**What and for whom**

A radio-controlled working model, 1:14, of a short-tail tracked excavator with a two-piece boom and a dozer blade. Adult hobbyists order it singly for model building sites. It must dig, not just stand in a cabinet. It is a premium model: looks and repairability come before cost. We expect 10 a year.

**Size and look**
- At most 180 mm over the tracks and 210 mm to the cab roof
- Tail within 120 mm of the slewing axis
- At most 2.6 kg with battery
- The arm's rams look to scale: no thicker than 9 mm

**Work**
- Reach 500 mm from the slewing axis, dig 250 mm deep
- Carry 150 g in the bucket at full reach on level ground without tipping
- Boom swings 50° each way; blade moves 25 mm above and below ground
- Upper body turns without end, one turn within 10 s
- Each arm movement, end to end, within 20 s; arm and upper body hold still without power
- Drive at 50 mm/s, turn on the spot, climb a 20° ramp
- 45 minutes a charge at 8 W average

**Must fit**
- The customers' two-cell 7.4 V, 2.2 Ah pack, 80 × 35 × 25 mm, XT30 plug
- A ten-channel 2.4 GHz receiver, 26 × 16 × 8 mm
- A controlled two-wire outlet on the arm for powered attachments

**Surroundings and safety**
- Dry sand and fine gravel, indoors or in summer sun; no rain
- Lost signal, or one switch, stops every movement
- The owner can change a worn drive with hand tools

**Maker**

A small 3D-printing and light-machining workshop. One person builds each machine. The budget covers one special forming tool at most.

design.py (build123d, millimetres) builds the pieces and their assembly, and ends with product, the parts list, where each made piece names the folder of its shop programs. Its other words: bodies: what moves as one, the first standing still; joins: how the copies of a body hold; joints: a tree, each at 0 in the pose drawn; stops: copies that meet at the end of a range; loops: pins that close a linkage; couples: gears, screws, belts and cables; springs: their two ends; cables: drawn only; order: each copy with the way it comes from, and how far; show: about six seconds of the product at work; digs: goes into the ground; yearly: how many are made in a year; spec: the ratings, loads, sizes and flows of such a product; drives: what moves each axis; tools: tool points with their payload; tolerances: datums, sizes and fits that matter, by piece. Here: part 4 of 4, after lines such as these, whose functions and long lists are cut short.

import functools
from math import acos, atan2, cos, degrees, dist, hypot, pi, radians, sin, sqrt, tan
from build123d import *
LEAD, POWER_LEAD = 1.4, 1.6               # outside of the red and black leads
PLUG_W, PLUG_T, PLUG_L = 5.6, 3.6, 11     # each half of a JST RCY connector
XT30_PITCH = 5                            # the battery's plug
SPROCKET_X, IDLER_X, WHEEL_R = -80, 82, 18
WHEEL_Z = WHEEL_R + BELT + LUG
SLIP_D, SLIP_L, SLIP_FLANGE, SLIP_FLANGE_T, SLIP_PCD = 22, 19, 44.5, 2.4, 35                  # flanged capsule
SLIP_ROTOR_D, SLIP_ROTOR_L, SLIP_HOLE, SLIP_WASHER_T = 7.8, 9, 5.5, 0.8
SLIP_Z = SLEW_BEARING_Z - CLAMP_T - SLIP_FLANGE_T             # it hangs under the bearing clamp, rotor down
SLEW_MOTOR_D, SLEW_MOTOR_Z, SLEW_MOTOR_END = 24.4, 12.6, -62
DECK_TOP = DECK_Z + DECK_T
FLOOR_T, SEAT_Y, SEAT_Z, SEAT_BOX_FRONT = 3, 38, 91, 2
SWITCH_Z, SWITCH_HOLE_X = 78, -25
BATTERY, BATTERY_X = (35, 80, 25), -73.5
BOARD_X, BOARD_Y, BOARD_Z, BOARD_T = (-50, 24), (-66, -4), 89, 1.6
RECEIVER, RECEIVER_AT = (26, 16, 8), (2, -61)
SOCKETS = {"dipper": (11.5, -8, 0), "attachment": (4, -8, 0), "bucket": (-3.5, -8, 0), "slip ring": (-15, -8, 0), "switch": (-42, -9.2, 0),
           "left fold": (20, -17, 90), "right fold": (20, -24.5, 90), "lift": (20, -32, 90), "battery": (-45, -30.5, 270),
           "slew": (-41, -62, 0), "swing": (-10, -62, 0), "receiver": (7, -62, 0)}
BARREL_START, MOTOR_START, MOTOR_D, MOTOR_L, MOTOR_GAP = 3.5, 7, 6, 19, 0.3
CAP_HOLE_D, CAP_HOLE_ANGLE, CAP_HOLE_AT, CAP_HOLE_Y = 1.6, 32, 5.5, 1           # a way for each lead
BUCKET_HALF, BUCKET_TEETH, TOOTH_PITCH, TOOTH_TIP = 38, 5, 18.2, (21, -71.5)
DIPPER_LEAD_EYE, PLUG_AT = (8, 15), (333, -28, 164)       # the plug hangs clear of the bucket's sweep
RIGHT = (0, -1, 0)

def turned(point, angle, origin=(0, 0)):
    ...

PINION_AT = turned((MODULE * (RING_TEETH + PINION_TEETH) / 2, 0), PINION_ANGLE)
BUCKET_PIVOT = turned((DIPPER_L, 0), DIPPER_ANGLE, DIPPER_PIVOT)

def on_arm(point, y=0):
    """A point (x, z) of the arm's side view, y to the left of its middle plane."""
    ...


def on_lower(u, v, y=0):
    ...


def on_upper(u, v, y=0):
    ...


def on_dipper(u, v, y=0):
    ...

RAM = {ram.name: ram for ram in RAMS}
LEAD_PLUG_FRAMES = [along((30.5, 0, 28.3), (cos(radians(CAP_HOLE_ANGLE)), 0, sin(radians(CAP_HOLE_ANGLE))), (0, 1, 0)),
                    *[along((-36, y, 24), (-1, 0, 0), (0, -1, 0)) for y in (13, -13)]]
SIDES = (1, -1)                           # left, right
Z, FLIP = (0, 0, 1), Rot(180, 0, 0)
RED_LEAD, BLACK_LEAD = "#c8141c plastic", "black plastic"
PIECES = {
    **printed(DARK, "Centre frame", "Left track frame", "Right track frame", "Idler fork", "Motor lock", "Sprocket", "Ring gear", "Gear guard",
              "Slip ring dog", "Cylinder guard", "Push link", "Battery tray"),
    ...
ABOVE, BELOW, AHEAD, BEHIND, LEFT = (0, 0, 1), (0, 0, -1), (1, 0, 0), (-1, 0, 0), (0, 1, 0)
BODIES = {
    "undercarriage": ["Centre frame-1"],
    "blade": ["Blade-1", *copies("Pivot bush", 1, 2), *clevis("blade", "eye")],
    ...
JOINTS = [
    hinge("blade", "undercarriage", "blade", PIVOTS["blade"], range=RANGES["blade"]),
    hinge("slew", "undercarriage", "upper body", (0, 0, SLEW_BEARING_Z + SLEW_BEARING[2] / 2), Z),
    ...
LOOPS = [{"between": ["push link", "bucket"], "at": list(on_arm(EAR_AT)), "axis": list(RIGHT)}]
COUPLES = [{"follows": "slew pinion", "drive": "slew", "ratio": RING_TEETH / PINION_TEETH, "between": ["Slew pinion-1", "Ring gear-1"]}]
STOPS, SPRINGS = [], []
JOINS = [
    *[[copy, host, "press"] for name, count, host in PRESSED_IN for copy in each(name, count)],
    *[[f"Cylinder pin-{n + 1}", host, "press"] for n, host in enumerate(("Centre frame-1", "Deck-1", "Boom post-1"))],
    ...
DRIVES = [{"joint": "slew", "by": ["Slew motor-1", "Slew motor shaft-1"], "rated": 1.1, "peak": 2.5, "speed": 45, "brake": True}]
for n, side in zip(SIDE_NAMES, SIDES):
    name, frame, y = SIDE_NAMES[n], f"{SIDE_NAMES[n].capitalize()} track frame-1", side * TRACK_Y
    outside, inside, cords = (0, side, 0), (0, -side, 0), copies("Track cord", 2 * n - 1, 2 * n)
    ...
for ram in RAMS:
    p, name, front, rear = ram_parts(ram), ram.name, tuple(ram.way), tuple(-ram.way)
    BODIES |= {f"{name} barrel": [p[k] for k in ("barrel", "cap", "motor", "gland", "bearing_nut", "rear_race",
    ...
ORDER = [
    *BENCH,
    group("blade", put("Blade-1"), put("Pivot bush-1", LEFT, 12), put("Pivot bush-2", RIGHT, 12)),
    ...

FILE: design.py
def leads(*stretches, side=LEFT, d=LEAD, colours=(RED_LEAD, BLACK_LEAD), first=None, last=BELOW):
    """Leads that run side by side. Each stretch is a body and the points of the way that move with it; three more numbers on a point set the first lead off from it."""
    way = [(body, Vector(point[:3]), point[3:]) for body, *points in stretches for point in points]
    heads = [Vector(first or way[1][1] - way[0][1]).normalized(), *[(b[1] - a[1]).normalized() for a, b in zip(way, way[2:])], Vector(last)]
    side, cables = Vector(side), [{"d": d, "finish": colour, "through": []} for colour in colours]
    for (body, point, spread), head in zip(way, heads):
        side = Vector(spread) if spread else (side - head * side.dot(head)).normalized() * (d + 0.1) / 2
        for k, cable in enumerate(cables):
            cable["through"].append([body, [round(v, 2) for v in point + side * (len(cables) - 1 - 2 * k)], [round(v, 3) for v in head]])
    return cables


FLAT, LENGTHWISE = (0, 0.75, 0), (0.75, 0, 0)      # how a pair lies
CHANNEL_Y, CHANNEL_Z, RISE_LEFT, RISE_RIGHT, RISE_FRONT, ARCH_Z = 0.8, 81, 1.8, -70.4, 30.5, BOARD_Z + 10
SLIP_TOP, ROTOR_END = SLIP_Z + SLIP_L, SLIP_Z - SLIP_ROTOR_L


def from_cap(name):
    """From a cylinder's motor out through its cap."""
    ram = RAM[name]
    apart = Vector(ram.axis) * -CAP_HOLE_Y
    return f"{name} barrel", *[(*ram.point(s, (CAP_HOLE_AT - s) * tan(radians(CAP_HOLE_ANGLE))), *apart) for s in (MOTOR_START, BARREL_START, -0.5)]


def at_plug(k, *places):
    """Points on the axis of the k-th plug in the centre frame, with its two leads side by side."""
    return [(*(LEAD_PLUG_FRAMES[k] * Pos(0, 0, s)).position, 0, 1.25, 0) for s in places]


def into_socket(name, start, shift=0):
    """Over an arch that rises at start, and down into a socket."""
    x, y, angle = SOCKETS[name]
    lie, foot = FLAT if angle else LENGTHWISE, Vector(x + shift, y, ARCH_Z)
    half = (Vector(*start, ARCH_Z) - foot) / 2
    return *[(*(foot + half * (1 + cos(radians(a))) + Vector(Z) * half.length * sin(radians(a))), *lie)
             for a in range(0, 181, 45)], (x + shift, y, BOARD_Z + BOARD_T)


def over_the_edge(name, y, shift=0):
    x = SOCKETS[name][0] + shift
    return (x, y, BOARD_Z + 2), *into_socket(name, (x, y), shift)


def through_boom(k, name, *window):
    """The k-th pair from the window in the lower boom's side, out through its belly, past the post and through the bracket's channel."""
    z, x = CHANNEL_Z + 2 * (k - 1), SOCKETS[name][0]
    return [("lower boom", *window, (*on_lower(96, 2 * k - 1, 1), *FLAT), on_lower(80, 2 + 1.7 * k), on_lower(64, 4 + 1.7 * k),
             on_lower(56 - 1.7 * k, 0.5 + 1.2 * k), on_lower(52.5 - 2 * k, -8),
             on_lower(45 - k, -17.5 + 1.7 * k, 2), on_lower(26, -19 + 2 * k, 10)),
            ("post", (83 - 2 * k, 1, 84 + k), (69, 2, z - 4)), ("upper body", (54, CHANNEL_Y, z, *FLAT), (44, CHANNEL_Y, z), (x + 12, CHANNEL_Y, z),
                                                                (x + 3, 1.4, z + 2.5, 0.4, 0.5, 0.4), *over_the_edge(name, RISE_LEFT))]


def along_upper_boom(k):
    """The k-th pair from the eye on the dipper back to the lower boom."""
    u, v, shift = DIPPER_LEAD_EYE[0] + 1.6 - 3.2 * k, DIPPER_LEAD_EYE[1], 2 * k - 1
    return [("dipper", on_dipper(u, v + 4, 8.5), on_dipper(u, v - 4, 8.7)),
            ("upper boom", on_upper(142, shift + 4, 16), on_upper(118, shift - 3, 16), on_upper(101, shift - 3.5, 11), on_upper(91, shift - 3.5, 5),
             on_upper(78, shift - 3.5, 2.5),
             on_upper(40, shift - 1, 2), on_upper(26, shift - 0.5, 5.8), on_upper(15, shift, 11.5), on_upper(-1, shift + 2, 18))]


# Supply: the 2S battery gives 7.4 V through a keyed XT30, a resettable 4 A fuse and the main switch, which stops all drives.
#   7.4 V rail: six DRV8833, pulsed to 6 V. 5 V rail, 0.15 A, from a regulator: the controller and the receiver.
#   Driver 1: left and right track, 0.83 A each, through the slip ring. Driver 2: blade, through the slip ring, and slew, 1 A.
#   Driver 3: bucket and swing. Driver 4: dipper and attachment plug. Driver 5: lift. Driver 6: the fold cylinders, a bridge each.
#   The controller reads the seven cylinders' sense resistors through a multiplexer and holds each to 0.2 A by the pulse width. It blocks
#   a direction as soon as that limit is reached, at a stroke's end or under overload; the fold cylinders stop together.
#   The same resistors make each cylinder's driver cut off by itself at 0.22 A.
#   The receiver sends all channels on one serial lead.
CABLES = [
    *leads(from_cap("left fold"), ("left fold barrel", (95, 3.8, 160), (87, 4, 160.5, 0.3, -0.4, -0.7)),
           ("lower boom", (72, 1, 157, 0.3, -0.5, -0.5), (60, -4, 144, 0.4, -0.6, -0.2)),
           ("upper body", (55, -9, 127, 0.3, -0.7, 0), (54, -15, 108, 0.9, 0.3, 0), (47, -17, 95, *FLAT), (39, -17, 91.5), (32.5, -17, 93),
            *into_socket("left fold", (RISE_FRONT, -17)))),
    *leads(from_cap("right fold"), ("right fold barrel", (95, -30, 159.5), (87, -31, 155.5, 0.6, 0, -0.7)),
           ("lower boom", (76, -32, 145, 0.9, -1, -0.3), (73, -32, 131, 0.4, -0.6, 0)), ("post", (75, -31, 114, 0.3, -0.8, -0.6)),
           ("upper body", (66, -31.5, 100, 1.2, -1, -1), (56, -26, 94, 0, -0.3, -0.9), (46, -21, 92, *FLAT), (39, -20.3, 91.5), (32.5, -20.5, 93),
            *into_socket("right fold", (RISE_FRONT, -21.5)))),
    *leads(from_cap("lift"), ("lift barrel", (85.8, -16.2, 63)), ("post", (89, -25, 60.5), (93, -40, 66), (88, -46, 77, 0, 0, 1.5)),
           ("upper body", (68, -40, 87, 0, 1, 1.5), (55, -29, 90.5), (46, -24.8, 91, *FLAT), (39, -23.6, 91), (33, -28, 92),
            *into_socket("lift", (RISE_FRONT, -33)))),
    *leads(from_cap("dipper"), ("dipper barrel", (161.5, -12.5, 258)), ("upper boom", (150, -9, 262, 0, -0.6, -1.4), (135, -6, 258, 0.8, -1, -1.2)),
           ("lower boom", (122, -2, 241, -0.5, -0.7, 0), (118, 1, 217, -1.4, 0.5, 0)),
           *through_boom(2, "dipper", on_lower(117, 8.5, 16), on_lower(112.5, 3.8, 10), on_lower(106, 3, 4.5))),
    *leads(from_cap("bucket"), ("dipper", on_dipper(17, 31, 1), on_dipper(12, 30.5, 4.8), on_dipper(9.6, 25.5, 8)), *along_upper_boom(0),
           *through_boom(0, "bucket", on_lower(138, -2, 17), on_lower(122, -1.8, 13), on_lower(110, -1.5, 6))),
    *leads(("plug", PLUG_AT), ("dipper", (330, -22, 186), on_dipper(22, 35, -5),
                               on_dipper(12, 37, 3), on_dipper(6.4, 28, 8.3)),
           *along_upper_boom(1), *through_boom(1, "attachment", on_lower(138, 1, 17), on_lower(122, 0.8, 13), on_lower(110, 0.7, 6)), side=AHEAD,
           first=ABOVE),
    *leads(from_cap("swing"), ("upper body", (-57.5, -62, 68), (-54, -66.5, 72), (-45, -66.5, 75.5), (-24, -68, 77), (-13, -69.5, 81.5),
                               *over_the_edge("swing", RISE_RIGHT)), side=Z),
    *leads(from_cap("blade"), ("undercarriage", *at_plug(0, PLUG_L)), last=-LEAD_PLUG_FRAMES[0].z_axis.direction),
    *leads(("undercarriage", *at_plug(0, -PLUG_L), (14, 0, 20.6, *FLAT), (6.5, 0, 21), (2.3, 0, ROTOR_END, *FLAT)),
           first=-LEAD_PLUG_FRAMES[0].z_axis.direction, last=ABOVE),
    *[lead for k, s in enumerate(SIDES, 1)
      for lead in leads(("undercarriage", (SPROCKET_X + 2, s * 40.2, WHEEL_Z), (-72, s * 40, WHEEL_Z), (-65, s * 36, 23), (-61, s * 26, 24),
                         (-56, s * 16, 24), *at_plug(k, PLUG_L)), side=Z, last=AHEAD)],
    *[lead for k, s in enumerate(SIDES, 1)
      for lead in leads(("undercarriage", *at_plug(k, -PLUG_L), (-15, s * 10, 22), (-6, s * 4.5, 21), (-1.3, s * 1.7, ROTOR_END, *FLAT)),
                        first=AHEAD, last=ABOVE)],
    *[lead for k in (-1, 0, 1) for lead in leads(("upper body", (1.6 * k, 0, SLIP_TOP), (1.6 * k, 0, DECK_TOP), (1.6 * k - 2, 0, 67 + 1.2 * k),
                                                  (-12 + 3 * k, 0, 76), *over_the_edge("slip ring", RISE_LEFT, 4 * k)), first=ABOVE)],
    *leads(("upper body", (PINION_AT[0], PINION_AT[1] + SLEW_MOTOR_END, DECK_TOP + SLEW_MOTOR_Z), (-45, -54, 77), (-42, -66, 82),
            *over_the_edge("slew", RISE_RIGHT)), side=AHEAD, first=RIGHT),
    *leads(("upper body", (SOCKETS["receiver"][0], RECEIVER_AT[1], DECK_TOP + RECEIVER[2]), (7, -63.5, 78), (7, -68.5, 84),
            *over_the_edge("receiver", RISE_RIGHT)), side=AHEAD, colours=(BLACK_LEAD, RED_LEAD, "white rubber"), first=ABOVE),
    *leads(("upper body", (-66, -BATTERY[1] / 2, 104), (-62, -47, 105), (-53, -48, 108), (-46.5, -42, 111), (-45, -34.5, 109, 0, 1.2, 1.2),
            *[(*SOCKETS["battery"][:2], z, 0, XT30_PITCH / 2, 0) for z in (ARCH_Z + 3, BOARD_Z + BOARD_T)]), side=Z, d=POWER_LEAD, first=RIGHT),
    *[lead for s in SIDES for lead in leads(("upper body", (SEAT_BOX_FRONT - 17.1, SEAT_Y + 3.5 * s, SWITCH_Z),
                                             (-22.5 - s, SEAT_Y - 3 + 3.5 * s, SWITCH_Z), (SWITCH_HOLE_X - s, 24, SWITCH_Z),
                                             (SWITCH_HOLE_X - s, 12, SWITCH_Z),
                                             (SWITCH_HOLE_X - 0.2 - s, 4.5, 78.7), (-26.3 - s, 0, 83.5 - 0.5 * s), (-31 - s, 0.5, 89 - s),
                                             (-38 - 2 * s, 1.8, 93),
                                             *[p[:3] for p in into_socket("switch", (-41 - 2 * s, 2.3), -2 * s)]), d=POWER_LEAD, colours=[RED_LEAD],
                                            first=BEHIND)],
]

product = {
    "name": "RC excavator model on tracks, 1:14",
    "yearly": 10,
    "pieces": PIECES,
    "bodies": BODIES,
    "joins": JOINS,
    "joints": JOINTS,
    "stops": STOPS,
    "loops": LOOPS,
    "couples": COUPLES,
    "springs": SPRINGS,
    "drives": DRIVES,
    "tools": [{"on": "Bucket-1", "at": list(on_arm(turned(TOOTH_TIP, 0, BUCKET_PIVOT))), "payload_kg": 0.15}],
    "digs": ["Bucket-1", "Blade-1"],
    "cables": CABLES,
    "order": ORDER,
    "tolerances": {"together": [[f"{link} left", f"{link} right"] for link in ("Lower boom", "Upper boom", "Dipper")]},
    "show": [{"move": {"bucket": -110, "dipper": -25, "lower boom": 10}, "seconds": 1.5},
             {"move": {"lower boom": 20, "upper boom": 25, "slew": 60, "boom swing": 20}, "seconds": 1.5},
             {"move": {"bucket": 5, "dipper": 15}, "seconds": 1},
             {"move": {"slew": 0, "boom swing": 0, "upper boom": 0, "dipper": 0, "lower boom": 5, "bucket": 0, "blade": -12}, "seconds": 1.5},
             {"move": {"left track": 180, "right track": 180}, "seconds": 1}],
    "spec": {"grams": 2300, "volts": 7.4, "watts": 8, "run_hours": 0.75},
}
